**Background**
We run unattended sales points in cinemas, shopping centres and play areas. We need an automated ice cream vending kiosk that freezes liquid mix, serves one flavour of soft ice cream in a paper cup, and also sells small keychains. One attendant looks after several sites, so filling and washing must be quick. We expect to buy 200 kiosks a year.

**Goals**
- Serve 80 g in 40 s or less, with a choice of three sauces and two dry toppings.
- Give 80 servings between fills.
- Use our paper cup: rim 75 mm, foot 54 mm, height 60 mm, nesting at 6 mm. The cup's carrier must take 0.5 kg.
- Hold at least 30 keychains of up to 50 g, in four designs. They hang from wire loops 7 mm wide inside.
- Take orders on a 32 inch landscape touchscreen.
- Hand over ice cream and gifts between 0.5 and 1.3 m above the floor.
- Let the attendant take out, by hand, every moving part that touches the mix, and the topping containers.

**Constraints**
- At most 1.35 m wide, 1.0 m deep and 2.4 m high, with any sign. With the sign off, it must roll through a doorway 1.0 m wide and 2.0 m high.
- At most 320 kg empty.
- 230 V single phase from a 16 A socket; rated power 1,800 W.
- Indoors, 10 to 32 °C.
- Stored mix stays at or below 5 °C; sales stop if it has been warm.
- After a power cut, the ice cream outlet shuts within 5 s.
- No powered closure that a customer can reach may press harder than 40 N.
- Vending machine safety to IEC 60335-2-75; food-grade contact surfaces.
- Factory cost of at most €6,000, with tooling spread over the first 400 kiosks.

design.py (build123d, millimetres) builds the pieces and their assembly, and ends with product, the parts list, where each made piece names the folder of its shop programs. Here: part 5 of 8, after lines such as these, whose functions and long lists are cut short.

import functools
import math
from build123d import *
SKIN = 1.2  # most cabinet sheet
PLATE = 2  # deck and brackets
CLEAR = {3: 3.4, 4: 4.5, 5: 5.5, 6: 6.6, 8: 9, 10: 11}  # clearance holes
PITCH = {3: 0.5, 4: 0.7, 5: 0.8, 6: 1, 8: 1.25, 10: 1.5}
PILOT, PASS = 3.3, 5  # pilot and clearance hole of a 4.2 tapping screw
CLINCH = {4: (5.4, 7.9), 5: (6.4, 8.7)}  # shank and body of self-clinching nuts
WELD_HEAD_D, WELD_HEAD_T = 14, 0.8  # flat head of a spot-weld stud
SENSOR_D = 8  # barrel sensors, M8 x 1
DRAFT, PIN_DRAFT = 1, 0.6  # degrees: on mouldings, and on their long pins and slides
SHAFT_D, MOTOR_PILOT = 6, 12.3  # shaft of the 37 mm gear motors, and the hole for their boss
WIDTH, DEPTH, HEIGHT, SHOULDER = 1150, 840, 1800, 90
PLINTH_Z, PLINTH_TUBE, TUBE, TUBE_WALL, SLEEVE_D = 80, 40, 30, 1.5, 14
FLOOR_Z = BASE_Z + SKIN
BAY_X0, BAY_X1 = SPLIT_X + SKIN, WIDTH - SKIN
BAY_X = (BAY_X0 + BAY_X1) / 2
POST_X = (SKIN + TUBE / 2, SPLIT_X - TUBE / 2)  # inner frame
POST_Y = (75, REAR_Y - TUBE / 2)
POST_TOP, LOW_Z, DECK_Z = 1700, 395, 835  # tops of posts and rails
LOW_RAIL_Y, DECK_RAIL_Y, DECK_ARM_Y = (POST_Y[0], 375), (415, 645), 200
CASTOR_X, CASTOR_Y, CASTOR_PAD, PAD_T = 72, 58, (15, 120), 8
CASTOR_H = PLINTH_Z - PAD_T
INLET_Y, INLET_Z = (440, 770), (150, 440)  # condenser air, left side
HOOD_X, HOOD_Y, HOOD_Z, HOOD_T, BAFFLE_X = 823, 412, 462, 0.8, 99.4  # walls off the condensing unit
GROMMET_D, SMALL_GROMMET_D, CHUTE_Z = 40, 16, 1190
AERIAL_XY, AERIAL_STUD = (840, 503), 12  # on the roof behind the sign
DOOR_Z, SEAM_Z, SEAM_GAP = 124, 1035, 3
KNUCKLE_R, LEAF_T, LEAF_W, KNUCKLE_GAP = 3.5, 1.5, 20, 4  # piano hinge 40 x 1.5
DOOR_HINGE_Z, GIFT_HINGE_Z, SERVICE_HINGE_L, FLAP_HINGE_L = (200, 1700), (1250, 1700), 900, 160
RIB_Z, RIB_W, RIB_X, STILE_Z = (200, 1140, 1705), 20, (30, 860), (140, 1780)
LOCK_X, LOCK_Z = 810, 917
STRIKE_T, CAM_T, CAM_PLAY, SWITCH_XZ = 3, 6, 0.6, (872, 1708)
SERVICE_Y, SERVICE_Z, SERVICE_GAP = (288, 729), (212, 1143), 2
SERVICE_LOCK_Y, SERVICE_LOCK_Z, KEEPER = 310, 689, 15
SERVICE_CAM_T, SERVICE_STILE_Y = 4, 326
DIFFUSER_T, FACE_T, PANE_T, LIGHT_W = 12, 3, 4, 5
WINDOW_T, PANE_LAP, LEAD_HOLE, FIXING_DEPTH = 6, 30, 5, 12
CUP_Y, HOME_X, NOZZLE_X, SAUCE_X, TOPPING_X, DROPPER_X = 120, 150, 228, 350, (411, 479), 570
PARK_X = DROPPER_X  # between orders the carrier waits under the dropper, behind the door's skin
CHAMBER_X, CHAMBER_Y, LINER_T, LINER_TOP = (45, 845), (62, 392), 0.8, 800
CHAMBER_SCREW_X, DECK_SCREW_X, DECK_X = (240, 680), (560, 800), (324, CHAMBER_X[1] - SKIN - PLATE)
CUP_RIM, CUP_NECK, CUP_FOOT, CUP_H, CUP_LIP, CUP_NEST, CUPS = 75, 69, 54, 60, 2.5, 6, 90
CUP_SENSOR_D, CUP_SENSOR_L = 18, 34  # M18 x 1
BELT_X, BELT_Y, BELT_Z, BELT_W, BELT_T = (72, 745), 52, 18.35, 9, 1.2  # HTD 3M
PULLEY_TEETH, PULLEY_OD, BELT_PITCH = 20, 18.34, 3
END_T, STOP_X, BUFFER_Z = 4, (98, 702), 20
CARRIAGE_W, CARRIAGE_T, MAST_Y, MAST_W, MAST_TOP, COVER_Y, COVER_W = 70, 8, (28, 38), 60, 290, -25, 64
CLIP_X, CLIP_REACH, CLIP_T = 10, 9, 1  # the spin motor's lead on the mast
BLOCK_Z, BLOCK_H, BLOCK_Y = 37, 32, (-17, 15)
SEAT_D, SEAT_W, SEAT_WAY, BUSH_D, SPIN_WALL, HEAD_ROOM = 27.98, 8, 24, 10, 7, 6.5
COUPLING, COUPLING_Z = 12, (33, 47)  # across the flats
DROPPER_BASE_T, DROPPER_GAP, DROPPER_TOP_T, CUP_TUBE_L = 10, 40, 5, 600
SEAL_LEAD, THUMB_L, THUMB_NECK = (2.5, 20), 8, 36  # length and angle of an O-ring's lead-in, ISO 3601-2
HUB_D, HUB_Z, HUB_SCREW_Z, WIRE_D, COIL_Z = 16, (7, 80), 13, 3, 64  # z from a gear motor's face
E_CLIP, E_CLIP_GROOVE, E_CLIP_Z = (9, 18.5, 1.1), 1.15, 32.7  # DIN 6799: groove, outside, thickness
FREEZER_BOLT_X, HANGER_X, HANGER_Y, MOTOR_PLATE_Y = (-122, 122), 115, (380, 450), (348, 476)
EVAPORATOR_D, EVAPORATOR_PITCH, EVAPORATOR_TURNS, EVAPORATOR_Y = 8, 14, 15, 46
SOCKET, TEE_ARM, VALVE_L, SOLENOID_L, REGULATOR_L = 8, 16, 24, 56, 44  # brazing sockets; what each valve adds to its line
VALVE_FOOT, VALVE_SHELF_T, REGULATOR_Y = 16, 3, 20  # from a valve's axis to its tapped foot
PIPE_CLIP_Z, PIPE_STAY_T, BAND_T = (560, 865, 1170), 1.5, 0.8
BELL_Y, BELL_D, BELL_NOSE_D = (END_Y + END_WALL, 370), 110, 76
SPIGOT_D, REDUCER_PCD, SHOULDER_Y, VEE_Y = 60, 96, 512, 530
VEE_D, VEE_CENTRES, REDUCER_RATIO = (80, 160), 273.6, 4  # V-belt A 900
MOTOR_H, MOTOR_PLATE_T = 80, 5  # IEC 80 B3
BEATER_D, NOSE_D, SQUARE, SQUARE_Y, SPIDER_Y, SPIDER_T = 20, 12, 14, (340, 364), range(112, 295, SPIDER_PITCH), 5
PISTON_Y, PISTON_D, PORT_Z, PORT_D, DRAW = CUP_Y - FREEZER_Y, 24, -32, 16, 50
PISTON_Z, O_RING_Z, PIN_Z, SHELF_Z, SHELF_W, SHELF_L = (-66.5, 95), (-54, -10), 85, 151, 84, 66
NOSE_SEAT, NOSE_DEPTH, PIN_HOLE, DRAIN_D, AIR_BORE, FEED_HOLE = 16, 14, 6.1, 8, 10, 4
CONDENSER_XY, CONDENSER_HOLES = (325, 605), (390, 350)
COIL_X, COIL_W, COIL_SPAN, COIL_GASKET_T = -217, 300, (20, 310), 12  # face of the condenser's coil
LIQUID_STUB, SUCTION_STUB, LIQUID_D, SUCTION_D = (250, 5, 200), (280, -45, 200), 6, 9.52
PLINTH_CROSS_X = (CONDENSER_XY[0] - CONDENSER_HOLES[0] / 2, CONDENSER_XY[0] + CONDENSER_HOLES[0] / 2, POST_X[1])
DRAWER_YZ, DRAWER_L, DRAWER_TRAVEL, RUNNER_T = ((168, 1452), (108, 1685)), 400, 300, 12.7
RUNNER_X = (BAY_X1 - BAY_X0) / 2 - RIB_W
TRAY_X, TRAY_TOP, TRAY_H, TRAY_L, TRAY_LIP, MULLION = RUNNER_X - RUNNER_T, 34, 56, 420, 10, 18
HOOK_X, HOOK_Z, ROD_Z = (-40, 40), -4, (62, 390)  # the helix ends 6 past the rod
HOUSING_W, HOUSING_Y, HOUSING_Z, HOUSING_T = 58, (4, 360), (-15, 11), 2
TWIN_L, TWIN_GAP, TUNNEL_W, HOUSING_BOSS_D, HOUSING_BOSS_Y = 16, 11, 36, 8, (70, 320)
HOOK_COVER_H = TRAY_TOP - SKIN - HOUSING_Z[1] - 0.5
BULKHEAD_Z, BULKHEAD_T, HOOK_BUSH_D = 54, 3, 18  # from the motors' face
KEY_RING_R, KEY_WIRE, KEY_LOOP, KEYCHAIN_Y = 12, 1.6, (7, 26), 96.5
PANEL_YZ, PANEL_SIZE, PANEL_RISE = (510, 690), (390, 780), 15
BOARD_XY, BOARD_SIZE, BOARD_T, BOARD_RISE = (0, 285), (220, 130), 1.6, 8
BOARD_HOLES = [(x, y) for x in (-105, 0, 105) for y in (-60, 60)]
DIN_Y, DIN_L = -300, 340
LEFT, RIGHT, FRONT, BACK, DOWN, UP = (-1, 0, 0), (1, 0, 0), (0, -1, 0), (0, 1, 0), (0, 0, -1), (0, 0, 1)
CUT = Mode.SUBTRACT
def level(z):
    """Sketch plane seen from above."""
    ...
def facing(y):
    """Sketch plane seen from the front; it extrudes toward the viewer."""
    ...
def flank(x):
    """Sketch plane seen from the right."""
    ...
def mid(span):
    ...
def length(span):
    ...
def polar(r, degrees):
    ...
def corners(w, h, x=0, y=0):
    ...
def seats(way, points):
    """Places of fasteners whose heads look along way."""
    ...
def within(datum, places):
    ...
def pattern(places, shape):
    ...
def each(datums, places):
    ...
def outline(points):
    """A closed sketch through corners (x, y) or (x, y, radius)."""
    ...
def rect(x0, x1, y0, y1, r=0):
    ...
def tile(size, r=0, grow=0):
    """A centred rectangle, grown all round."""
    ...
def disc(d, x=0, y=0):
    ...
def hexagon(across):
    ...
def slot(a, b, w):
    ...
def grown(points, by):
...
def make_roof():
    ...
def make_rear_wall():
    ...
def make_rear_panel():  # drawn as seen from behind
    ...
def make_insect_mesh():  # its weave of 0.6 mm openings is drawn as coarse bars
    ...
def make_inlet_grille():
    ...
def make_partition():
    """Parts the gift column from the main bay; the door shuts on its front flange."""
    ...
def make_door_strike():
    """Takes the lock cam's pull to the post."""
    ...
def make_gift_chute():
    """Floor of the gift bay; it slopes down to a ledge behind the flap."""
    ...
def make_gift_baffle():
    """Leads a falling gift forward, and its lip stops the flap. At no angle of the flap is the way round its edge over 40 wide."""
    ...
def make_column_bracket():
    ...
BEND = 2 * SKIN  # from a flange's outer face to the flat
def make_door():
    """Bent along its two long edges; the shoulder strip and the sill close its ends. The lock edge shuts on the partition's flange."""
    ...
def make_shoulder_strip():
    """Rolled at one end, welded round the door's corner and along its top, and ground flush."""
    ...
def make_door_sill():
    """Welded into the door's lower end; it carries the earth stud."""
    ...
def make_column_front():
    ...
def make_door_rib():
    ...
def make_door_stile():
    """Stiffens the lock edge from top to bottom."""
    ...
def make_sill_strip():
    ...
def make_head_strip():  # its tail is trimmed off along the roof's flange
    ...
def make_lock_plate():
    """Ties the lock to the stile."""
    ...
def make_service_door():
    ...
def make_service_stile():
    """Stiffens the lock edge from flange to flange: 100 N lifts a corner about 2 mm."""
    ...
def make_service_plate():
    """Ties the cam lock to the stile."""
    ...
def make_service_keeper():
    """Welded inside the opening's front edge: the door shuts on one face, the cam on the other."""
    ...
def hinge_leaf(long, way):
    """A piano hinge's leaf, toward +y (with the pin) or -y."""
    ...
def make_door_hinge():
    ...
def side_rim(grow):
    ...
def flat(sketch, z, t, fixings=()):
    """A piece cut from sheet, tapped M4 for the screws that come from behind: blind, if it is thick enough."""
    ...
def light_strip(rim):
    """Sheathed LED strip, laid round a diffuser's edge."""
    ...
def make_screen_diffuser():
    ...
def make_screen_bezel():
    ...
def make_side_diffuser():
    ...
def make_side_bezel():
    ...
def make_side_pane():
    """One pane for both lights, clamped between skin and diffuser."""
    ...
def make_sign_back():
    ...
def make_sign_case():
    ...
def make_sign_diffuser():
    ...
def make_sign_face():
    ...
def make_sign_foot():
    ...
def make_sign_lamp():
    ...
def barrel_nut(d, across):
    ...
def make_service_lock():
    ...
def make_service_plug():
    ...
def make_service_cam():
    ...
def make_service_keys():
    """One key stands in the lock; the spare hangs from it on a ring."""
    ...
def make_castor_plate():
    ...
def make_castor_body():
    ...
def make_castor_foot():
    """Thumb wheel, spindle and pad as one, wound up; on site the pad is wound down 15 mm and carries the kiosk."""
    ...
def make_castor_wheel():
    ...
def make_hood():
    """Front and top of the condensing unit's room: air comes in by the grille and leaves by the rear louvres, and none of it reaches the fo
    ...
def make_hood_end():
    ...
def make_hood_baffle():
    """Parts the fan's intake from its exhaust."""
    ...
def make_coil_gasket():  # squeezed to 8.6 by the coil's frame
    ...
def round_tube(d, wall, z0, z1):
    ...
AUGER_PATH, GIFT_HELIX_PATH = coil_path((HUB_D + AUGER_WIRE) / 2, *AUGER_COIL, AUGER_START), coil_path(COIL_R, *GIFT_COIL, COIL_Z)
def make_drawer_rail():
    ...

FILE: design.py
def make_hook_bulkhead():
    x, top, low = HOOK_X[1] + 21, TRAY_TOP - SKIN, TRAY_TOP - TRAY_H
    with BuildPart() as plate:
        pad(outline([(-x, top), (-x, low, 18), (x, low, 18), (x, top)]), facing(TRAY_L - BULKHEAD_Z), -BULKHEAD_T)
        bore(HOOKS, HOOK_BUSH_D, 0, -BULKHEAD_Z)
        bore(each(HOOKS, motor_screws(0)), 4, 0, -BULKHEAD_Z)  # ways for a key to the motors' screws
    return plate.part


def hook_bar(way, inset=0):
    """One side of a hook's housing, or with an inset its hollow: a block at the front, and a bar that runs back beside the helix."""
    (y0, y1), out, r = HOUSING_Y, HOUSING_W / 2, 3.6
    plan = [(TWIN_GAP / 2, y0, r), (out, y0, r), (out, y1, r), (TUNNEL_W / 2, y1, r), (TUNNEL_W / 2, y0 + TWIN_L, 1), (TWIN_GAP / 2, y0 + TWIN_L, r)]
    with BuildPart() as bar:
        drafted(outline([(way * x, y, r) for x, y, r in grown(plan, -inset)]), level(HOUSING_Z[1]), inset - length(HOUSING_Z))
        fillet(bar.edges().group_by(Axis.Z)[0], 2 - inset / 2)
    return bar.part


def make_hook_head():
    """Moulded housing: twin blocks before the hook's tip, and twin bars between which the helix lies, open below and in front for the keychains' loops."""
    top, x = HOUSING_Z[1], TUNNEL_W / 2
    with BuildPart() as head:
        pad(rect(-x - 1, x + 1, top - 2 * HOUSING_T, top) - rect(-x - 0.1, x + 0.1, 0, top - HOUSING_T, 1.5), facing(HOUSING_Y[1] - 4), length(HOUSING_Y) - 8)
        for way in (-1, 1):
            add(hook_bar(way))
            add(hook_bar(way, HOUSING_T), mode=CUT)
        for y in HOUSING_BOSS_Y:
            drafted(disc(HOUSING_BOSS_D + 0.5, 0, y), level(top), TRAY_TOP - 2 * SKIN - top, draft=PIN_DRAFT)
        bore(HEAD_SCREWS, PILOT, TRAY_TOP - top)
    return head.part


def make_hook_cover():
    """The dark lid of a hook's housing, clamped between its bosses and the tray."""
    x, z = HOUSING_W / 2 - BEND, TRAY_TOP - SKIN
    y0, y1 = HOUSING_Y[0] + BEND, HOUSING_Y[1]
    with BuildPart() as cover:
        block(-x, x, y0, y1, z - SKIN, z)
        for way, out in ((-1, LEFT), (1, RIGHT)):
            flange((way * x, y0 + SKIN, z), (way * x, y1, z), out, DOWN, HOOK_COVER_H)
        flange((SKIN - x, y0, z), (x - SKIN, y0, z), FRONT, DOWN, HOOK_COVER_H)
        bore(HEAD_SCREWS, PASS, 2 * SKIN)
    return cover.part


def make_hook_rod():
    return flat(disc(SHAFT_D), ROD_Z[0], length(ROD_Z))


def make_gift_helix():
    return bent(WIRE_D, GIFT_HELIX_PATH)


# ======================================================================== Electrical plate
def make_electrical_plate():
    x, low = PANEL_SIZE[0] / 2 - SKIN, -PANEL_RISE
    with BuildPart() as plate:
        pad(folded([(-x - 23, low), (-x, low), (-x, -SKIN), (x, -SKIN), (x, low), (x + 23, low)], SKIN), facing(PANEL_SIZE[1] / 2), PANEL_SIZE[1])
        bore(PANEL_SCREWS, PASS, SKIN)
        bore(BOARD_POSTS, 4.2, 0, -SKIN)
        for x in (-52, 52):  # air for the board's underside
            pad(Pos(BOARD_XY[0] + x, BOARD_XY[1]) * tile((80, 100), 8), level(0), -SKIN, CUT)
        bore(UNIT_SCREWS, PILOT, 6)
        bore([PLATE_STUD], 5, SKIN)
        bore(each(SUPPLIES, SUPPLY_SCREWS), CLEAR[4], SKIN)
    return plate.part


def make_controller_board():
    with BuildPart() as board:
        pad(tile(BOARD_SIZE), level(0), BOARD_T)
        bore(seats(DOWN, [(x, y, 0) for x, y in BOARD_HOLES]), 3.2, BOARD_T)
    return board.part


# ======================================================================== Bought drive parts
def rail_section(size, play=0):
    w, h = size["w"] / 2 + play, size["h"]
    half = [(w, -play), (w, 0.45 * h), (w - 1.1, 0.58 * h), (w - 1.1, 0.68 * h), (w, 0.8 * h), (w, h + play)]
    return outline(half + [(-y, z) for y, z in half[::-1]])


def ball_rail(size, long):
    with BuildPart() as rail:
        pad(rail_section(size), flank(-long / 2), long)
        with Locations((0, 0, size["h"])), GridLocations(size["pitch"], 1, long // size["pitch"], 1):
            CounterBoreHole(1.75, 3, 4.5)
    return rail.part


def carriage_holes(size):
    return seats(UP, [(x, y, size["top"]) for x, y in corners(size["holes"], size["holes"])])


def ball_carriage(size):
    with BuildPart() as carriage:
        pad(rect(-size["wide"] / 2, size["wide"] / 2, 0.38 * size["h"], size["top"]) - rail_section(size, 0.05), flank(-size["long"] / 2), size["long"])
        bore(carriage_holes(size), 3, 5)
    return carriage.part


def stepper_body(side, long, pilot, shaft):
    with BuildPart() as body:
        pad(tile((side, side)), level(0), -long)
        chamfer(body.edges().filter_by(Axis.Z), 4)
        pad(disc(pilot), level(0), 1.6)
        pad(disc(shaft + 0.1), level(2), 6 - long, CUT)
        pad(disc(24.4), level(-7.9), -20.2, CUT)
        block(side / 2, side / 2 + 5, -8, 8, 3 - long, 10 - long)  # keyed socket
    return body.part


def make_slide_motor():
    with BuildPart() as motor:
        add(stepper_body(56.4, 56, 38.1, 8))
        bore(SLIDE_MOTOR_SCREWS, 5.1, 5)
        for x, y in corners(56, 56):
            pad(Pos(x, y) * tile((19, 19), 4), level(-5), -60, CUT)
    return motor.part


def make_slide_rotor():
    with BuildPart() as rotor:
        turned([(0, -45), (4, -45), (4, -28), (12, -28), (12, -8), (4, -8), (4, 20.5), (3.5, 21), (0, 21)])
        block(-4, 4, 3.5, 5, 6, 21, CUT)
    return rotor.part


def make_lift_motor():
    with BuildPart() as motor:
        add(stepper_body(42.3, 40, 22, 8))
        bore(LIFT_MOTOR_SCREWS, 3, CARRIAGE_T + 5)
    return motor.part


def make_lift_screw():
    with BuildPart() as screw:
        turned([(0, -31), (4, -31), (4, -28), (12, -28), (12, -8), (4, -8), (4, 299), (3, 300), (0, 300)])
    return screw.part


def make_lift_nut():
    z = BLOCK_Z - BLOCK_H / 2
    with BuildPart() as nut:
        turned([(4, z - 3.5), (11, z - 3.5), (11, z), (5.1, z), (5.1, z + 11.5), (4, z + 11.5)])
        bore(LIFT_NUT_SCREWS, 3.5, 3.5)
    return nut.part


def ring(profile):
    with BuildPart() as part:
        turned(profile)
    return part.part


def toothed_pulley(hub):
    low, high = BELT_Z - 5.15, BELT_Z + 5.15
    with BuildPart() as pulley:
        pad(disc(PULLEY_OD) - [disc(1.9, *polar(PULLEY_OD / 2 - 0.3, 360 * k / PULLEY_TEETH)) for k in range(PULLEY_TEETH)], level(low), high - low)
        pad(disc(22), level(low), -1.2)
        pad(disc(22), level(high), 1.2)
        if hub:
            pad(disc(16), level(low - 1.2), -7.5)
            pad(disc(4, 0, 8.25), facing(10), 10, CUT)
        pad(disc(8), level(0), 30, CUT)
    return pulley.part


def make_slide_belt():  # an open toothed belt whose ends meet in the clamp, drawn as a plain loop
    ends = [(x, BELT_Y) for x in BELT_X]
    return flat(slot(*ends, PULLEY_OD + 2 * BELT_T) - slot(*ends, PULLEY_OD), BELT_Z - BELT_W / 2, BELT_W)

@functools.cache
def make_gear_motor():
    with BuildPart() as motor:
        pad(disc(37, 0, -7), level(0), -24)
        pad(disc(34.5, 0, -7), level(-24), -30.8)
        block(-8, 8, -11, -3, -60.8, -54.8)  # keyed socket
        pad(disc(12), level(0), 6)
        pad(disc(6.06), level(6), -12, CUT)
        pad(disc(10.2), level(-2.9), -3.2, CUT)
        bore(motor_screws(0), 3, 4)
    return motor.part


def make_hex_coupling():
    with BuildPart() as coupling:
        pad(hexagon(COUPLING) - disc(SHAFT_D), level(COUPLING_Z[0]), length(COUPLING_Z))
        bore([COUPLING_SCREW], 3, 5, -1)
    return coupling.part


def d_shaft(end, flat_from):
    with BuildPart() as shaft:
        turned([(0, -6), (5, -6), (5, -3), (3, -3), (3, end - 0.4), (2.6, end), (0, end)])
        block(-3, 3, 2.5, 4, flat_from, end, CUT)
    return shaft.part


def make_worm_motor():
    with BuildPart() as motor:
        pad(rect(-31.5, 14.5, -16, 16, 3), level(0), -25)
        pad(disc(24.4, 0, -12.5), flank(-31.5), -31)
        block(-68.5, -62.5, -8, 8, -16, -9)  # keyed socket
        pad(disc(10), level(0), 0.8)
        pad(disc(6.06), level(1), -7, CUT)
        pad(disc(10.2), level(-2.9), -3.2, CUT)
        bore(motor_screws(0, WORM_MOTOR_HOLES), 3, 5)
    return motor.part


def make_actuator():
    with BuildPart() as body:
        pad(tile((40, 40), 4), level(SHELF_Z + END_T), DRAW + 95)
        pad(disc(12.1), level(SHELF_Z), DRAW + 50, CUT)
        bore(within(Pos(0, -PISTON_Y, 0), ACTUATOR_SCREWS), 4, 14)
    return body.part


def make_actuator_rod():
    with BuildPart() as rod:
        turned([(0, PIN_Z - 8), (5, PIN_Z - 8), (6, PIN_Z - 7), (6, SHELF_Z + 48), (0, SHELF_Z + 48)])
        pad(disc(PIN_HOLE, 0, PIN_Z), flank(-15), 30, CUT)
    return rod.part


def keyed_shaft(profile):
    """Shaft end 19 x 40 with its 6 mm key, to IEC 60072."""
    with BuildPart() as shaft:
        turned([*profile, (11, SHOULDER_Y), (9.5, SHOULDER_Y), (9.5, SHOULDER_Y + 39), (8.5, SHOULDER_Y + 40), (0, SHOULDER_Y + 40)])
        block(-3, 3, 5, 12, SHOULDER_Y + 6, SHOULDER_Y + 38)
    return shaft.part


def make_beater_motor():
    """It hangs from its feet, which lie toward -y."""
    back = SHOULDER_Y - 237
    with BuildPart() as motor:
        turned([(0, back), (78, back, 8), (78, back + 62), (68, back + 62), (68, SHOULDER_Y - 22), (72, SHOULDER_Y - 22), (72, SHOULDER_Y - 8), (31, SHOULDER_Y - 8), (31, SHOULDER_Y - 1), (0, SHOULDER_Y - 1)])
        pad(Sketch([Rot(0, 0, a) * rect(62, 78, -1.4, 1.4) for a in (*range(-30, 41, 10), *range(140, 211, 10))]), level(back + 62), 153)
        for way in (-1, 1):
            pad(outline([(way * x, y) for x, y in ((38, -50), (38, -MOTOR_H), (76, -MOTOR_H), (76, 10 - MOTOR_H), (50, 10 - MOTOR_H), (50, -40))]), level(SHOULDER_Y - 165), 130)
        block(-49, 49, 45, 124, SHOULDER_Y - 132, SHOULDER_Y - 34)  # terminal box
        bore(within(MOTOR_AT.inverse() * FREEZER_AT, MOTOR_BOLTS), 10, 15)
        turned([(0, 330), (11.05, 330), (11.05, 369.9), (35, 369.9), (35, 450.1), (11.05, 450.1), (11.05, SHOULDER_Y), (0, SHOULDER_Y)], CUT)
    return motor.part


def make_beater_rotor():
    return keyed_shaft([(0, 331), (11, 331), (11, 370), (34.5, 370), (34.5, 450), (11, 450)])


def make_reducer():
    y = BELL_Y[1]
    with BuildPart() as case:
        turned([(17.05, y - 3), (SPIGOT_D / 2 - 0.02, y - 3), (SPIGOT_D / 2 - 0.02, y), (BELL_D / 2, y), (BELL_D / 2, y + 8), (40, y + 8), (40, 480), (28, 490), (28, SHOULDER_Y - 1),
                (11.05, SHOULDER_Y - 1), (11.05, 450.1), (25.5, 450.1), (25.5, 409.9), (17.05, 409.9)])
        bore(REDUCER_SCREWS, CLEAR[6], 8)
    return case.part


def make_reducer_output():
    with BuildPart() as output:
        turned([(0, SQUARE_Y[0] + 2), (17, SQUARE_Y[0] + 2), (17, 410), (25, 410), (25, 429.9), (0, 429.9)])
        pad(tile((SQUARE, SQUARE)), level(SQUARE_Y[0]), length(SQUARE_Y), CUT)
    return output.part


def make_reducer_input():
    return keyed_shaft([(0, 430), (20, 430), (20, 450), (11, 450)])


def vee_pulley(d):
    """For an A-section belt of pitch diameter d."""
    r = d / 2 + 3.3
    with BuildPart() as pulley:
        turned([(9.5, SHOULDER_Y), (20, SHOULDER_Y), (20, VEE_Y - 10), (r, VEE_Y - 10), (r, VEE_Y - 6.5), (r - 11, VEE_Y - 2.5), (r - 11, VEE_Y + 2.5), (r, VEE_Y + 6.5),
                (r, VEE_Y + 10), (20, VEE_Y + 10), (20, SHOULDER_Y + 40), (9.5, SHOULDER_Y + 40)])
        block(-3, 3, 0, 12.3, SHOULDER_Y, SHOULDER_Y + 40, CUT)
        bore([VEE_SCREW], 6, 9, -1)
        if d > 100:
            bore(seats(UP, [(*polar(46, a), VEE_Y + 10) for a in range(0, 360, 60)]), 36, 20)
    return pulley.part


def make_vee_belt():
    small, big = VEE_D[0] / 2, VEE_D[1] / 2
    slant = math.degrees(math.asin((big - small) / VEE_CENTRES))
    a, b = Vector(*polar(big, slant), VEE_Y), Vector(*polar(small, slant), VEE_Y) + Vector(0, VEE_CENTRES)
    with BuildPart() as belt:
        with BuildLine() as line:
            Line(a, b)
            ThreePointArc(b, (0, VEE_CENTRES + small, VEE_Y), (-b.X, b.Y, VEE_Y))
            Line((-b.X, b.Y, VEE_Y), (-a.X, a.Y, VEE_Y))
            ThreePointArc((-a.X, a.Y, VEE_Y), (0, -big, VEE_Y), a)
        with BuildSketch(Plane(a, x_dir=(*polar(1, slant), 0), z_dir=b - a)):
            Polygon((3.3, -6.5), (3.3, 6.5), (-4.7, 3.59), (-4.7, -3.59), align=None)
        sweep(path=line.wire())
    return belt.part


def pipe(points, d):
    with BuildPart() as run:
        with BuildLine() as path:
            FilletPolyline(*points, radius=14)
        with BuildSketch(Plane(path.line @ 0, z_dir=path.line % 0)):
            Circle(d / 2)
        sweep(path=path.line)
    return run.part


def make_condenser():
    """Frame, finned coil, fan motor and finger guard; the air runs toward +x."""
    with BuildPart() as unit:
        pad(folded([(-190, 0), (-158, 0), (-158, 18), (158, 18), (158, 0), (190, 0)], 2), flank(-225), 450)
        block(COIL_X, -125, -COIL_W / 2, COIL_W / 2, *COIL_SPAN)
        pad(Sketch([rect(y - 3, y + 3, 30, 300) for y in range(-140, 141, 10)]), flank(COIL_X), 61, CUT)
        pad(disc(262, 0, 165), flank(-157), 32, CUT)
        pad(rect(-150, 150, 158, 172), flank(-125), 3)
        pad(Sketch([rect(y - 1, y + 1, 24, 306) for y in range(-130, 131, 10)]), flank(-125), 2)
        pad(disc(76, 0, 165), flank(-124), 45)
        pad(disc(6, 0, 165), flank(-153), 30)
        pad(disc(12, 0, 165), flank(-154), 2)
        bore(CONDENSER_BOLTS, 8.5, 2)
    return unit.part


def make_condenser_fan():
    with BuildPart() as fan:
        with PolarLocations(0, 5), Locations(Location((70, 0, 0), (25, 0, 0))):
            Box(108, 50, 1.5)
        Cylinder(24, 23.8)
        Cylinder(3.05, 30, mode=CUT)
    return fan.part


def make_compressor():
    with BuildPart() as pot:
        pad(rect(-50, 125, -112, 112, 87), level(36), 210)
        fillet(pot.edges().group_by(Axis.Z)[-1], 40)
        pad(Sketch([disc(22, x, y) for x, y in corners(90, 130, 37)]), level(20), 16)
        block(120, 160, -31, 31, 140, 196)  # terminal box
    return pot.part


def make_condenser_pipes():
    """Liquid stub with its drier, and suction stub."""
    with BuildPart() as pipes:
        (x, y, _), (u, v, _) = LIQUID_STUB, SUCTION_STUB
        add(pipe([(-125, -140, 80), (x, -140, 80), (x, y, 80), LIQUID_STUB], 8))
        pad(disc(22, -140, 80), flank(-60), 90)
        add(pipe([(37.5, -112, 140), (37.5, -140, 140), (u, -140, 140), (u, v, 140), SUCTION_STUB], 12))
        pad(slot((-140, 80), (-140, 140), 16), flank(170), 2)  # stay
        bore([Pos(*LIQUID_STUB)], LIQUID_D + 0.1, SOCKET)
        bore([Pos(*SUCTION_STUB)], SUCTION_D + 0.1, SOCKET)
    return pipes.part


def make_expansion_valve():  # its bulb, strapped to its coil's outlet, is left off
    with BuildPart() as valve:
        pad(disc(14), facing(-SOCKET), -VALVE_L - 2 * SOCKET)
        block(-10, 10, 2, VALVE_L - 2, -10, 14)
        pad(disc(40, 0, VALVE_L / 2), level(14), 8)
        pad(disc(EVAPORATOR_D + 0.1), facing(1), SOCKET + 1, CUT)
        pad(disc(LIQUID_D + 0.1), facing(VALVE_L), -SOCKET, CUT)
        pad(disc(2), facing(VALVE_L), VALVE_L, CUT)
    return valve.part


def make_solenoid_valve():
    with BuildPart() as valve:
        pad(disc(LIQUID_D), facing(0), -SOLENOID_L)
        pad(disc(EVAPORATOR_D), facing(SOLENOID_L), SOLENOID_L / 2)
        block(-8, 8, 18, 38, -VALVE_FOOT, 10)
        bore([SOLENOID_FOOT], 5, 9)
        pad(rect(-14, 14, 14, 42, 4), level(10), 34)  # coil
        block(-6, 6, 24, 32, 44, 50)  # keyed socket
        pad(disc(LIQUID_D + 0.1), facing(SOLENOID_L), SOCKET, CUT)
        pad(disc(2), facing(0), -SOLENOID_L, CUT)
    return valve.part


def make_pressure_regulator():
    """Keeps the hopper's coil from boiling below -4 C (3.2 bar) while the cylinder's boils at -25 C."""
    with BuildPart() as valve:
        pad(disc(EVAPORATOR_D), facing(0), -REGULATOR_L)
        pad(disc(12), facing(-SOCKET), -REGULATOR_Y)
        pad(disc(26, 0, REGULATOR_Y), level(-VALVE_FOOT), 90)  # body and spring bonnet
        pad(Pos(0, REGULATOR_Y) * hexagon(19), level(90 - VALVE_FOOT), 12)  # cap over the setting screw
        pad(disc(EVAPORATOR_D + 0.1), facing(0), SOCKET, CUT)
        pad(disc(5), facing(0), -REGULATOR_L, CUT)
        bore([REGULATOR_FOOT], 5, 9)
    return valve.part


def pipe_clip(d, height, reach):
    """About its screw; band and rubber lining are drawn as one."""
    with BuildPart() as clip:
        pad(rect(-6, reach, 0, 2 * BAND_T) + disc(2 * height, reach, height) - disc(d, reach, height), facing(6), 12)
        pad(disc(5.3), level(0), 2 * BAND_T, CUT)
    return clip.part


def tee(d):
    """Its upright run takes two tubes of diameter d, its side arm one of 8."""
    with BuildPart() as fitting:
        pad(disc(12), level(-TEE_ARM), 2 * TEE_ARM)
        pad(disc(10), facing(0), TEE_ARM)
        pad(disc(d - 2), level(-TEE_ARM), 2 * TEE_ARM, CUT)
        pad(disc(d - 3), facing(0), TEE_ARM, CUT)
        bore(seats(UP, [(0, 0, TEE_ARM)]) + seats(DOWN, [(0, 0, -TEE_ARM)]), d + 0.1, SOCKET)
        bore(seats(FRONT, [(0, -TEE_ARM, 0)]), EVAPORATOR_D + 0.1, SOCKET)
    return fitting.part


def make_pump():
    with BuildPart() as pump:
        pad(slot((-26, 0), (26, 0), 14), level(0), 3)
        turned([(0, -58), (14, -58), (14, 0), (21, 0), (21, 22, 2), (0, 22)])
        pad(Sketch([disc(5, 0, y) - disc(3, 0, y) for y in (-8, 8)]), level(22), 12)  # hose barbs
        turned([(0, -10), (2.05, -10), (2.05, 4.9), (17, 4.9), (17, 19.1), (0, 19.1)], CUT)
        bore(PUMP_SCREWS, PASS, 3)
    return pump.part


def make_pump_rotor():
    with BuildPart() as rotor:
        pad(disc(4), level(-9), 15)
        pad(disc(14) + [disc(10, *polar(10, a)) for a in (0, 120, 240)], level(5), 14)
    return rotor.part


def bottle(size, hole):
    with BuildPart() as can:
        pad(tile(size, 12), level(0), 140)
        pad(disc(38), level(140), 16)
        pad(tile(size, 12, -1), level(1), 138, CUT)
        pad(disc(hole), level(130), 30, CUT)
    return can.part


def make_runner():
    """Outer member of a drawer slide."""
    x = RUNNER_X
    with BuildPart() as runner:
        pad(rect(x - 10, x, -17.5, 17.5) - rect(x - 8.5, x - SKIN, -16, 16) - rect(x - 11, x - 5, -12, 12), facing(DRAWER_L), DRAWER_L)
        block(x - 10, x, DRAWER_L - 2, DRAWER_L, -17.5, 17.5)
        bore(RUNNER_SCREWS, PASS, SKIN)
    return runner.part


def make_runner_slide():
    x = RUNNER_X
    with BuildPart() as slide:
        pad(rect(TRAY_X, x - 6, -11, 11) + rect(x - 8.4, x - 1.3, -15.9, 15.9) - rect(x - 5.5, x, -13, 13), facing(DRAWER_L - 2), DRAWER_L - 2)
        bore(RUNNER_SCREWS, 12, 0, -20)
        bore(TRAY_SCREWS, CLEAR[4], PLATE)
        bore(TRAY_SCREWS, 9, 0, -10)
    return slide.part


def make_hook_bush():
    inside, outside = HUB_D / 2 + 0.05, HOOK_BUSH_D / 2 + 0.02
    return ring([(inside, -8), (outside, -8), (outside, 0), (12, 0), (12, 1), (inside, 1)])


def make_thumb_screw():
    top = THUMB_NECK + 4
    return ring([(0, -THUMB_L), (2, -THUMB_L), (2.5, 0.5 - THUMB_L), (2.5, 0), (5, 0), (5, THUMB_NECK), (10, THUMB_NECK), (10, top, 1), (0, top)])


def make_draw_pin():
    with BuildPart() as pin:
        turned([(0, -30), (2.5, -30), (3, -29), (3, 0), (7, 0), (7, 10, 2), (0, 10)])
        with Locations(*[(0, y, -PISTON_D - 1.1) for y in (-2.4, 2.4)]):
            Sphere(1.1)
    return pin.part


def make_fitting():
    with BuildPart() as fitting:
        turned([(1.4, -12), (3, -12), (3, 4), (2, 4), (2, 11), (2.6, 11), (1.9, 16), (1.4, 16)])
        pad(hexagon(10) - disc(5), level(0), 4)
    return fitting.part


# ======================================================================== Bought electrics
def flanged_box(size, h, screws):
    """A cased unit on a base with two lugs."""
    a, b = (tuple(s.position)[:2] for s in screws)
    with BuildPart() as unit:
        pad(tile(size, 2), level(0), h)
        pad(slot(a, b, 14), level(0), 3)
        bore(screws, PASS, 3)
    return unit.part


def make_supply():
    with BuildPart() as supply:
        pad(tile((215, 115)), level(0), 30)
        block(90, 108, -58, 58, 16, 30, CUT)  # terminal row
        pad(disc(60, -50, 0), level(30), -2, CUT)  # fan
        bore(SUPPLY_SCREWS, 4, 6.5)
    return supply.part


def make_din_rail():  # EN 60715, 35 x 7.5
    half = [(13.5, 0), (13.5, 6.5), (17.5, 6.5), (17.5, 7.5), (12.5, 7.5), (12.5, 1)]
    with BuildPart() as rail:
        pad(Pos(DIN_Y, 0) * outline(half + [(-y, z) for y, z in half[::-1]]), flank(-DIN_L / 2), DIN_L)
        bore(DIN_SCREWS, PASS, 1)
    return rail.part


def din_unit(w, h):
    half = [(17, 5), (42, 5), (42, h - 22), (22, h - 22), (22, h)]
    foot = [(17.5, 7.5), (17.5, 6.5), (17, 6.5)]
    with BuildPart() as unit:
        pad(outline(foot + half + [(-y, z) for y, z in (foot + half)[::-1]]), flank(-w / 2), w)
    return unit.part


def make_mains_inlet():
    with BuildPart() as inlet:
        pad(tile((56, 32), 5), level(0), 3)
        pad(tile(MAINS_CUT, 2, -0.2), level(0), -28)
        pad(tile((29, 21), 2) - [Pos(x, y) * tile((5, 2)) for x, y in ((-6.5, -4), (6.5, -4), (0, 4))], level(3), -20, CUT)
        bore(MAINS_SCREWS, PASS, 3)
    return inlet.part


def make_inlet_boot():
    """Stretched over the inlet's body, it covers the terminals."""
    with BuildPart() as boot:
        pad(tile(MAINS_CUT, 2, 1.2), level(-SKIN), -38)
        pad(tile(MAINS_CUT, 2, -1), level(-SKIN), -36.5, CUT)
        pad(disc(8), level(0), -40, CUT)
    return boot.part


def make_aerial():
    r = AERIAL_STUD / 2
    return ring([(0, -14), (r, -14), (r, 0), (25, 0), (25, 16, 10), (0, 16)])


def make_service_station():  # its buttons are drawn as part of it
    with BuildPart() as station:
        add(flanged_box((106, 68), 52, STATION_SCREWS))
        pad(disc(29, -25, 0) + disc(29, 25, 0), level(52), 12)
        pad(disc(22, -25, 0), level(64), 2)  # wash
        pad(disc(40, 25, 0), level(64), 14)  # stop
    return station.part


def grommet(d, t, lip=2):
    r = d / 2
    return ring([(0.75 * r, 2), (r + 2, 2), (r + 2, 0), (r, 0), (r, -t), (r + lip, -t), (r + lip, -t - 2), (0.75 * r, -t - 2)])


def make_hole_plug():
    with BuildPart() as plug:
        add(grommet(SMALL_GROMMET_D, HOOD_T, 0.6))
        pad(disc(SMALL_GROMMET_D), level(1), 1)
    return plug.part


def make_cable_clip():
    with BuildPart() as clip:
        pad(rect(-5, CLIP_REACH, 0, CLIP_T) + disc(6.2, CLIP_REACH, 3.1) - disc(4.1, CLIP_REACH, 3.1), facing(5), 10)
        pad(disc(CLEAR[3]), level(0), CLIP_T, CUT)
    return clip.part


def make_lead_bush():
    r = LEAD_HOLE / 2 + 0.03
    return ring([(1.75, -SKIN), (r, -SKIN), (r, 0), (4, 0), (4, 1.5), (1.75, 1.5)])


# ======================================================================== Stock
def make_keychain():
    """Hanging loop, key ring, figure and strap; the loop's eye hangs on z = 0, and passes between a hook's twin blocks."""
    wide, long = KEY_LOOP
    eye, top = ((0, -wide / 2), (0, wide / 2 - long)), -long - 2 * KEY_RING_R - 4
    with BuildPart() as keychain:
        pad(slot(*eye, wide + 2 * KEY_WIRE) - slot(*eye, wide), facing(KEY_WIRE / 2), KEY_WIRE)
        fillet(keychain.faces().filter_by(Axis.Y).edges(), KEY_WIRE / 2 - 0.1)
        with Locations(Location((0, 0, top + KEY_RING_R), (90, 0, 0))):
            Torus(KEY_RING_R, KEY_WIRE / 2)
        pad(slot((0, top + 2 * KEY_RING_R), (0, -long - 1), 5), facing(2), 4)  # clasp
        pad(slot((0, top), (0, top - 22), 4), facing(2), 4)
        pad(disc(26, 0, top - 32) + rect(-11, 11, top - 76, top - 42, 6), facing(7), 14)
        pad(slot((0, top - 16), (-16, top - 88), 14), facing(9), 9)
    return keychain.part


def cup_wall():
    """Outside of a cup, whose rim's underside lies at z = 0."""
    return [(0, CUP_LIP - CUP_H), (CUP_FOOT / 2, CUP_LIP - CUP_H), (CUP_NECK / 2, 0), (CUP_RIM / 2, 0), (CUP_RIM / 2, CUP_LIP)]


def make_cup():
    floor = CUP_LIP - CUP_H + 0.6
    return ring([*cup_wall(), (CUP_NECK / 2 - 0.3, CUP_LIP), (CUP_FOOT / 2 - 0.5, floor), (0, floor)])


def make_cup_stack():
    neck, rim = CUP_NECK / 2, CUP_RIM / 2
    rims = [p for z in range(CUP_NEST, CUPS * CUP_NEST, CUP_NEST) for p in ((neck, z - CUP_NEST + CUP_LIP), (neck, z), (rim, z), (rim, z + CUP_LIP))]
    top = rims[-1][1]
    return ring([*cup_wall(), *rims, (neck - 0.5, top), (CUP_FOOT / 2 - 0.5, top - CUP_H), (0, top - CUP_H)])


# ======================================================================== Standard fasteners
@functools.cache
def screw(kind, d, long):
    """The origin lies under the head; the shank points to -z."""
    r = d / 2
    head, top = {
        "ISO4762": ([(r, 0), (0.75 * d + 0.5, 0), (0.75 * d + 0.5, d)], d),
        "ISO7380": ([(r, 0), (0.95 * d, 0), (0.95 * d, 0.1 * d), (0.75 * d, 0.38 * d), (0.42 * d, 0.55 * d)], 0.55 * d),
        "ISO10642": ([(r, -0.62 * d), (1.12 * d, 0)], 0),
        "ISO4026": ([(r, 0)], 0),
        "TAPPING": ([(r, 0), (4, 0), (4, 2), (2.6, 3.5)], 3.5),
    }[kind]
    tip = [(0.4, -long), (r, 3.4 - long)] if kind == "TAPPING" else [(0.78 * r, -long), (r, 0.22 * r - long)]
    with BuildPart() as part:
        turned([(0, -long), *tip, *head, (0, top)])
        pad(tile((4, 1)) + tile((1, 4)) if kind == "TAPPING" else hexagon({"ISO4762": 0.8, "ISO4026": 0.5}.get(kind, 0.62) * d), level(top), -0.4 * d, CUT)
    return part.part


@functools.cache
def nut(d):
    across, h = {4: (7, 3.2), 5: (8, 4.7), 8: (13, 6.8), 10: (16, 8.4)}[d]
    return flat(hexagon(across) - disc(d), 0, h)


def lock_nut(d):
    """With a nylon insert."""
    collar, low, high = {5: (7.2, 4.7, 6.2), 8: (11.6, 6.8, 9.2)}[d]
    with BuildPart() as part:
        add(nut(d))
        pad(disc(collar) - disc(d), level(low), high - low)
    return part.part


def make_security_screw():
    """Only the operator's hollow key passes its pin."""
    with BuildPart() as part:
        add(screw("ISO7380", 5, 8))
        pad(disc(1.2), level(0), 2.6)
    return part.part


def large_washer():
    return round_tube(15, 4.85, 0, 1.2)


def stud(d, long):
    """It starts at z = 0, flush in the far face of the sheet that it is clinched in."""
    return ring([(0, 0), (d / 2, 0), (d / 2, long - 0.12 * d), (0.38 * d, long), (0, long)])


def weld_stud(d, long):
    """Its flat head lies on z = 0, and is spot-welded to the sheet's inner face."""
    return stud(d, long) + flat(disc(WELD_HEAD_D), 0, WELD_HEAD_T)


def clinch_nut(d):
    """Its body stands on z = 0, its shank in the sheet below."""
    shank, body = CLINCH[d]
    return ring([(d / 2, -0.9), (shank / 2, -0.9), (shank / 2, 0), (body / 2, 0), (body / 2, 2), (d / 2, 2)])


def dowel(d, long=10):
    r, c = d / 2, d / 10
    return ring([(0, 0), (r - c, 0), (r, c), (r, long - c), (r - c, long), (0, long)])


def o_ring(inside, cord):
    with BuildPart() as seal:
        Torus((inside + cord) / 2, cord / 2)
    return seal.part


def make_e_clip():  # open toward +x
    groove, outside, t = E_CLIP
    return flat(disc(outside) - disc(groove) - rect(0, outside, -0.42 * groove, 0.42 * groove), 0, t)


def barrel_sensor():
    """Its face lies on z = 0 and looks up."""
    return ring([(0, -40), (3, -40), (3, -32), (SENSOR_D / 2, -32), (SENSOR_D / 2, 0), (0, 0)])


def panel_sensor():
    return ring([(0, -30), (3, -30), (3, -24), (SENSOR_D / 2, -24), (SENSOR_D / 2, 0), (6.5, 0), (6.5, 4), (0, 4)])


def make_cup_sensor():
    """It ranges by triangulation and ignores what lies beyond 150. At the serving height a cup stands 52 from it at the hatch
    and 132 under the dropper; with no cup, the shield stands 169 and 249 from it."""
    r = CUP_SENSOR_D / 2
    return ring([(0, -CUP_SENSOR_L), (6, -CUP_SENSOR_L), (6, -24), (r, -24), (r, 0), (r + 2.5, 0), (r + 2.5, 4), (0, 4)])

# ======================================================================== Assembly
# A standard fastener that serves in several places is one piece: its seats, by use
USES = {
    "Tapping screw": {
        "Column foot screw": COLUMN_FOOT_SCREWS,
        "Grille screw": INLET_SCREWS,
        "Sign foot screw": within(SIGN_AT.location, SIGN_FOOT_SCREWS),
        "Roof screw": within(SIGN_AT.location, ROOF_SCREWS),
        "Strap screw": each(STRAPS, STRAP_SCREWS),
        "Junction screw": within(JUNCTION_AT, JUNCTION_SCREWS),
        "Latch screw": within(LATCH_AT.location, LATCH_SCREWS),
        "Runner screw": each(each(DRAWERS, RUNNERS), RUNNER_SCREWS),
        "Head screw": each(each(DRAWERS, HEADS), HEAD_SCREWS),
        "Chamber screw": CHAMBER_SCREWS,
        "Deck screw": DECK_SCREWS + DECK_REAR_SCREWS,
        "Canopy screw": CANOPY_SCREWS,
        "Sauce rack screw": within(SAUCE_AT, SAUCE_RACK_SCREWS),
        "Pump screw": each(within(SAUCE_AT, PUMPS), PUMP_SCREWS),
        "Panel screw": within(PANEL_AT, PANEL_SCREWS) + within(STATION_AT, STATION_SCREWS),
        "Unit screw": within(PANEL_AT, UNIT_SCREWS),
        "Inlet screw": within(MAINS_AT.location, MAINS_SCREWS),
    },
    "Socket screw M3": {
        "Chain screw": within(LIFT_AT, CHAIN_SCREWS),
        "Lift rail screw": within(LIFT_AT, LIFT_RAIL_SCREWS),
        "Lift nut screw": within(LIFT_AT, LIFT_NUT_SCREWS),
        "Spin motor screw": within(LIFT_AT * SPIN_MOTOR_AT, motor_screws(SPIN_WALL)),
    },
    "Button screw M3": {
        "Clip screw": each(within(LIFT_AT, CLIPS), [Pos(0, 0, CLIP_T)]),
        "Cover screw": within(LIFT_AT, COVER_SCREWS),
        "Dropper motor screw": within(DROPPER_AT * DROPPER_MOTOR_AT, motor_screws(DROPPER_TOP_T)),
        "Case screw": within(FREEZER_AT, each(CASE_SIDES, CASE_SCREWS)),
    },
    "Button screw M4 short": {
        "Sign screw": within(SIGN_AT.location, SIGN_SCREWS),
        "Trim screw": DOOR_TRIM_SCREWS,
        "Outlet screw": OUTLET_SCREWS,
        "Flap screw": each(TOPPINGS, [TOPPING_FLAP_SCREW]),
        "Sauce screw": SAUCE_SCREWS,
    },
    "Button screw M4 long": {
        "Side screw": SIDE_SCREWS,
        "Spacer top screw": within(DROPPER_AT, SPACER_TOP_SCREWS),
        "Actuator screw": within(FREEZER_AT, ACTUATOR_SCREWS),
        "Guard screw": within(FREEZER_AT, GUARD_SCREWS),
    },
    "Button screw M5": {
        "Shelf screw": each(within(FREEZER_AT, VALVE_FEET), [Pos(0, 0, VALVE_SHELF_T)]),
        "Pipe clip screw": each(LIQUID_CLIPS + SUCTION_CLIPS, [Pos(0, 0, 2 * BAND_T)]),
    },
    "Hex nut M4": {
        "Hinge nut": [GIFT_HINGE_AT * s * Pos(0, 0, LEAF_T) for s in GIFT_HINGE_STUDS],
        "Pane nut": each(each(PANE_STRIPS, PANE_STUDS), [Pos(0, 0, PANE_T + PLATE)]) + each(WINDOW_STUDS, [Pos(0, 0, WINDOW_T + PLATE)]),
        "Splash nut": each(SPLASH_SCREWS, [Pos(0, 0, -SKIN - LINER_T) * OVER]),
        "Flap nut": each(FLAP_STUDS, [Pos(0, 0, WELD_HEAD_T + LEAF_T)]),
    },
}
PLACED, CALLED = {}, {}
END, LANE, CABLE_BEND = None, 4.3, 3.5  # bend radius in diameters


def copies(name, piece, *places):
    """The piece at each place or list of places; with none, as drawn."""
    spots = [p for group in places for p in (group if isinstance(group, list) else [group])] or [Location()]
    spots = [p.location if isinstance(p, Plane) else p for p in spots]
    for k, spot in enumerate(spots, 1):
        copy = f"{name}-{k}"
        PLACED[copy], CALLED[copy] = spot, copy
    return pattern(spots, piece)


def common(name, piece):
    """A fastener in all its uses; its copies also answer to the name of their use."""
    uses = [(f"{use}-{k}", seat) for use, places in USES[name].items() for k, seat in enumerate(places, 1)]
    CALLED.update({use: f"{name}-{k}" for k, (use, _) in enumerate(uses, 1)})
    return copies(name, piece, [seat for _, seat in uses])


def every(*names):
    """Copies by name; a piece's name gives all of its copies."""
    return [copy for name in names for c, copy in CALLED.items() if name in (c, c.rpartition("-")[0])]


def some(name, first, count):
    return [f"{name}-{first + k}" for k in range(count)]


def axis_of(copy):
    return [round(v, 6) for v in PLACED[copy].z_axis.direction]


def point(copy, x=0, y=0, z=0):
    return [round(v, 3) for v in (PLACED[copy] * Pos(x, y, z)).position]


def made(material, finish, **more):
    return {"material": material, "finish": finish, **more}


def unit(name, material, finish, grams, **more):
    return {"bought": name, "material": material, "finish": finish, "grams": grams, **more}


def a2(name):
    """A stainless fastener. Machine screws go into metal with thread locker, which is not listed among the joins."""
    return {"bought": name, "material": "stainless steel 304", "finish": "stainless steel"}


def thread(male, d, places, depth, pitch=None, start=0):
    return [{"male": male, "d": d, "pitch": pitch or PITCH[d], "from": list((p * Pos(0, 0, -start)).position), "to": list((p * Pos(0, 0, -depth)).position)} for p in places]


def joined(how, host, *names):
    """Each named copy to the host; hosts of several copies share them out in order."""
    hosts = every(host)
    return [[c, hosts[k * len(hosts) // len(every(name))], how] for name in names for k, c in enumerate(every(name))]


def hinge(name, on, copy, **more):
    """A hinge on the z axis of a copy; it moves the body of the same name."""
    return {"name": name, "type": "hinge", "on": on, "moves": name, "at": point(copy), "axis": axis_of(copy), **more}


def slide(name, on, copy, way, travel, **more):
    return {"name": name, "type": "slide", "on": on, "moves": name, "at": point(copy), "axis": way, "range": [0, travel], **more}


def to_station(x):
    return x - PARK_X


def put(way, travel, *names):
    """One step for each name."""
    return [{"put": every(name) or [name], "from": way, "travel": travel} for name in names]


def together(way, travel, *names):
    return [{"put": every(*names), "from": way, "travel": travel}]


def led(path, *names):
    return [{"put": every(*names) or list(names), "path": path}]


def wound_on(copy, travel, lead, shaft):
    return [{"put": [copy], "from": FRONT, "travel": travel, "lead": lead, "at": point(shaft)}]


def driven(*names, travel=60):
    """Fasteners, each along its own axis."""
    steps = []
    for name in names:
        ways = {}
        for c in every(name):
            ways.setdefault(tuple(axis_of(c)), []).append(c)
        steps += [{"put": group, "from": way, "travel": travel} for way, group in ways.items()]
    return steps


def group(name, *steps):
    return [{"group": name, "steps": [s for part in steps for s in part]}]


def plug(copy, at, way, out=25):
    """A cable's end on a copy, and the point to which it runs straight."""
    return [Vector(point(copy, *(Vector(at) + Vector(way) * k))) for k in (0, out)]


def to(**corner):
    """The coordinates that change on the way to a cable's next corner; END lines it up with its last plug."""
    return corner


def cable(d, finish, start, *moves, end, lane=0, on="frame"):
    """Cables that share a way lie in lanes. A move (body, corner) is a free loop to that body."""
    runs = [(on, list(start))]
    for move in moves:
        last = runs[-1][1][-1]
        if isinstance(move, tuple):
            runs.append((move[0], []))
            move = move[1]
        runs[-1][1].append(Vector([v if a not in move else e if move[a] is END else move[a] + lane * LANE for a, v, e in zip("xyz", last, end[1])]))
    runs[-1][1].extend(p for p in end[::-1] if p != runs[-1][1][-1])
    through = []
    for body, ps in runs:
        ways = [(b - a).normalized() for a, b in zip(ps, ps[1:])]
        stops = [(ps[0], ways[0])]
        for p, a, b in zip(ps[1:], ways, ways[1:]):
            back = CABLE_BEND * d * math.tan(math.radians(a.get_angle(b)) / 2)
            stops += [(p - a * back, a), (p + b * back, b)] if back > 0.1 else []
        through += [[body, [round(v, 1) for v in p], [round(v, 3) for v in way]] for p, way in stops + [(ps[-1], ways[-1])]]
    return {"d": d, "finish": finish, "through": through}


def twin(start, *moves, **words):
    """A lamp's red and black lead, side by side along one way."""
    through = cable(3, None, start, *moves, **words)["through"]
    return [{"d": 1.5, "finish": finish, "through": [[body, [round(v + side * (1 - w * sum(way)), 2) for v, w in zip(at, way)], way] for body, at, way in through]}
            for finish, side in (("red plastic", 0.55), ("black plastic", -0.55))]


if __name__ == "__main__":
    assembly = Compound(children=[
        # Cabinet
        *copies("Plinth front", make_plinth_front(), Pos(0, 0, PLINTH_Z), Pos(WIDTH, DEPTH, PLINTH_Z) * Rot(0, 0, 180)),  # Plinth front
        *copies("Plinth side", make_plinth_side(), Pos(0, DEPTH, PLINTH_Z) * Rot(0, 0, -90), Pos(WIDTH, 0, PLINTH_Z) * Rot(0, 0, 90)),  # Plinth side
        *copies("Plinth cross", make_plinth_cross(), [Pos(x, 0, PLINTH_Z + PLINTH_TUBE / 2) for x in PLINTH_CROSS_X]),  # Plinth cross
        *copies("Castor pad", make_castor_pad(), [Pos(i * WIDTH, j * DEPTH, CASTOR_H + PAD_T / 2) * Rot(180 * j, 180 * i, 0) for i in (0, 1) for j in (0, 1)]),  # Castor pad
        *copies("Floor", make_floor()),  # Floor
        *copies("Post", make_post(), [Pos(x, y, FLOOR_Z) for x in POST_X for y in POST_Y]),  # Post
        *copies("Side rail", make_side_rail(), [Pos(x, POST_Y[0] + TUBE / 2, z - TUBE / 2) for x in POST_X for z in (LOW_Z, DECK_Z, POST_TOP)]),  # Side rail
        *copies("Low rail", make_low_rail(), [Pos(0, y, LOW_Z - TUBE / 2) for y in LOW_RAIL_Y], Pos(0, POST_Y[0], POST_TOP - TUBE / 2)),  # Low rail
        *copies("Deck rail", make_deck_rail(), [Pos(0, y, DECK_Z - TUBE / 2) for y in DECK_RAIL_Y]),  # Deck rail
        *copies("Deck arm", make_deck_arm(), [Pos(x, 0, DECK_Z - TUBE / 2) for x in DECK_SCREW_X]),  # Deck arm
        *copies("Plinth sleeve", make_plinth_sleeve(), [Pos(x, y, PLINTH_Z) for x, y in corners(*CONDENSER_HOLES, *CONDENSER_XY)]),  # Plinth sleeve
        *copies("Rail sleeve", make_rail_sleeve(), [Pos(NOZZLE_X + x, y, DECK_Z - TUBE) for y in DECK_RAIL_Y for x in FREEZER_BOLT_X]),  # Rail sleeve
        *copies("Hood", make_hood()),  # Hood
        *copies("Hood end", make_hood_end(), flank(HOOD_X)),  # Hood end
        *copies("Hood baffle", make_hood_baffle(), flank(BAFFLE_X)),  # Hood baffle
        *copies("Coil gasket", make_coil_gasket(), flank(BAFFLE_X)),  # Coil gasket
        *copies("Hood plug", make_hole_plug(), BOLT_WAYS),  # Hood plug
        *copies("Left side", make_left_side()),  # Left side
        *copies("Right side", make_right_side()),  # Right side
        *copies("Roof", make_roof()),  # Roof
        *copies("Rear wall", make_rear_wall()),  # Rear wall
        *copies("Partition", make_partition()),  # Partition
        *copies("Gift chute", make_gift_chute()),  # Gift chute
        *copies("Gift baffle", make_gift_baffle()),  # Gift baffle
        *copies("Door strike", make_door_strike(), Pos(POST_X[1], 0, LOCK_Z)),  # Door strike
        *copies("Sill strip", make_sill_strip()),  # Sill strip
        *copies("Head strip", make_head_strip()),  # Head strip
        *copies("Column bracket", make_column_bracket(), Pos(BAY_X, 0, SEAM_Z - SEAM_GAP - SKIN - END_T)),  # Column bracket
        *copies("Drawer rail", make_drawer_rail(), each(DRAWERS, RUNNERS)),  # Drawer rail
        *copies("Column front", make_column_front(), INSIDE_FRONT),  # Column front
        *copies("Column top screw", screw("ISO7380", 4, 8), COLUMN_TOP_SCREWS),  # Column top screw
        *copies("Rear panel", make_rear_panel(), Pos(0, DEPTH, 0) * INSIDE_FRONT),  # Rear panel
        *copies("Insect mesh", make_insect_mesh(), MESHES),  # Insect mesh
        *copies("Rear screw", make_security_screw(), REAR_SCREWS),  # Rear screw
        *copies("Clinch nut", clinch_nut(5), each(TOPPINGS, TROUGH_NUTS), REAR_NUTS, PIPE_STAY_NUTS),  # Clinch nut
        *copies("Inlet grille", make_inlet_grille(), Pos(-SKIN, mid(INLET_Y), mid(INLET_Z)) * Plane.YZ.location),  # Inlet grille
        *copies("Castor plate", make_castor_plate(), CASTORS),  # Castor plate
        *copies("Castor body", make_castor_body(), CASTORS),  # Castor body
        *copies("Castor foot", make_castor_foot(), each(CASTORS, [Pos(-12, 0, 0)])),  # Castor foot
        *copies("Castor wheel", make_castor_wheel(), WHEELS),  # Castor wheel
        *copies("Castor screw", screw("ISO7380", 6, 10), each(CASTORS, CASTOR_SCREWS)),  # Castor screw
        # Side window and service door
        *copies("Side diffuser", make_side_diffuser(), SIDE_WINDOW_AT),  # Side diffuser
        *copies("Side bezel", make_side_bezel(), SIDE_WINDOW_AT),  # Side bezel
        *copies("Side light", light_strip(side_rim), SIDE_WINDOW_AT),  # Side light
        *copies("Side pane", make_side_pane(), SIDE_WINDOW_AT),  # Side pane
        *copies("Service door", make_service_door()),  # Service door
        *copies("Service stile", make_service_stile(), Pos(BAY_X1 - TUBE / 2, SERVICE_STILE_Y + RIB_W / 2)),  # Service stile
        *copies("Service plate", make_service_plate(), SERVICE_LOCK_AT),  # Service plate
        *copies("Service keeper", make_service_keeper(), Pos(BAY_X1 - KEEPER / 2, SERVICE_Y[0] - 1, mid(SERVICE_Z))),  # Service keeper
        *copies("Service hinge", hinge_leaf(SERVICE_HINGE_L, 1), SERVICE_HINGE_AT),  # Service hinge
        *copies("Service leaf", hinge_leaf(SERVICE_HINGE_L, -1), SERVICE_HINGE_AT),  # Service leaf
        *copies("Service lock", make_service_lock(), SERVICE_LOCK_AT),  # Service lock
        *copies("Service plug", make_service_plug(), SERVICE_LOCK_AT),  # Service plug
        *copies("Service keys", make_service_keys(), SERVICE_LOCK_AT),  # Service keys
        *copies("Service cam", make_service_cam(), SERVICE_LOCK_AT),  # Service cam
        *copies("Service lock nut", barrel_nut(19, 22), SERVICE_LOCK_AT.offset(-STRIKE_T)),  # Service lock nut
        *copies("Service cam screw", screw("ISO7380", 5, 6), SERVICE_LOCK_AT.location * SERVICE_CAM_SCREW),  # Service cam screw
        # Roof sign
        *copies("Sign foot", make_sign_foot(), SIGN_AT),  # Sign foot
        *copies("Sign back", make_sign_back(), SIGN_AT),  # Sign back
        *copies("Sign case", make_sign_case(), SIGN_AT),  # Sign case
        *copies("Sign diffuser", make_sign_diffuser(), SIGN_AT),  # Sign diffuser
        *copies("Sign face", make_sign_face(), SIGN_AT),  # Sign face
        *copies("Sign lamp", make_sign_lamp(), SIGN_AT),  # Sign lamp
        # Front door
        *copies("Door", make_door()),  # Door
        *copies("Shoulder strip", make_shoulder_strip()),  # Shoulder strip
        *copies("Door sill", make_door_sill()),  # Door sill
        *copies("Door rib", make_door_rib(), [Pos(0, SKIN + TUBE / 2, z) for z in RIB_Z]),  # Door rib
        *copies("Door stile", make_door_stile(), Pos(RIB_X[1] + RIB_W / 2, SKIN + TUBE / 2)),  # Door stile
        *copies("Lock plate", make_lock_plate(), LOCK_AT),  # Lock plate
        *copies("Door hinge", make_door_hinge(), DOOR_HINGE_AT),  # Door hinge
        *copies("Door leaf", hinge_leaf(length(DOOR_HINGE_Z), -1), DOOR_HINGE_AT),  # Door leaf
        *copies("Hinge rivet", ring([(0, -7), (2.4, -7), (3.4, -4), (3.4, -SKIN - LEAF_T), (2.4, -SKIN - LEAF_T), (2.4, 0), (4.75, 0), (3, 1.5), (0, 1.5)]), within(DOOR_HINGE_AT, DOOR_RIVETS)),  # Hinge rivet
        *copies("Screen diffuser", make_screen_diffuser(), SCREEN_AT),  # Screen diffuser
        *copies("Screen bezel", make_screen_bezel(), SCREEN_AT),  # Screen bezel
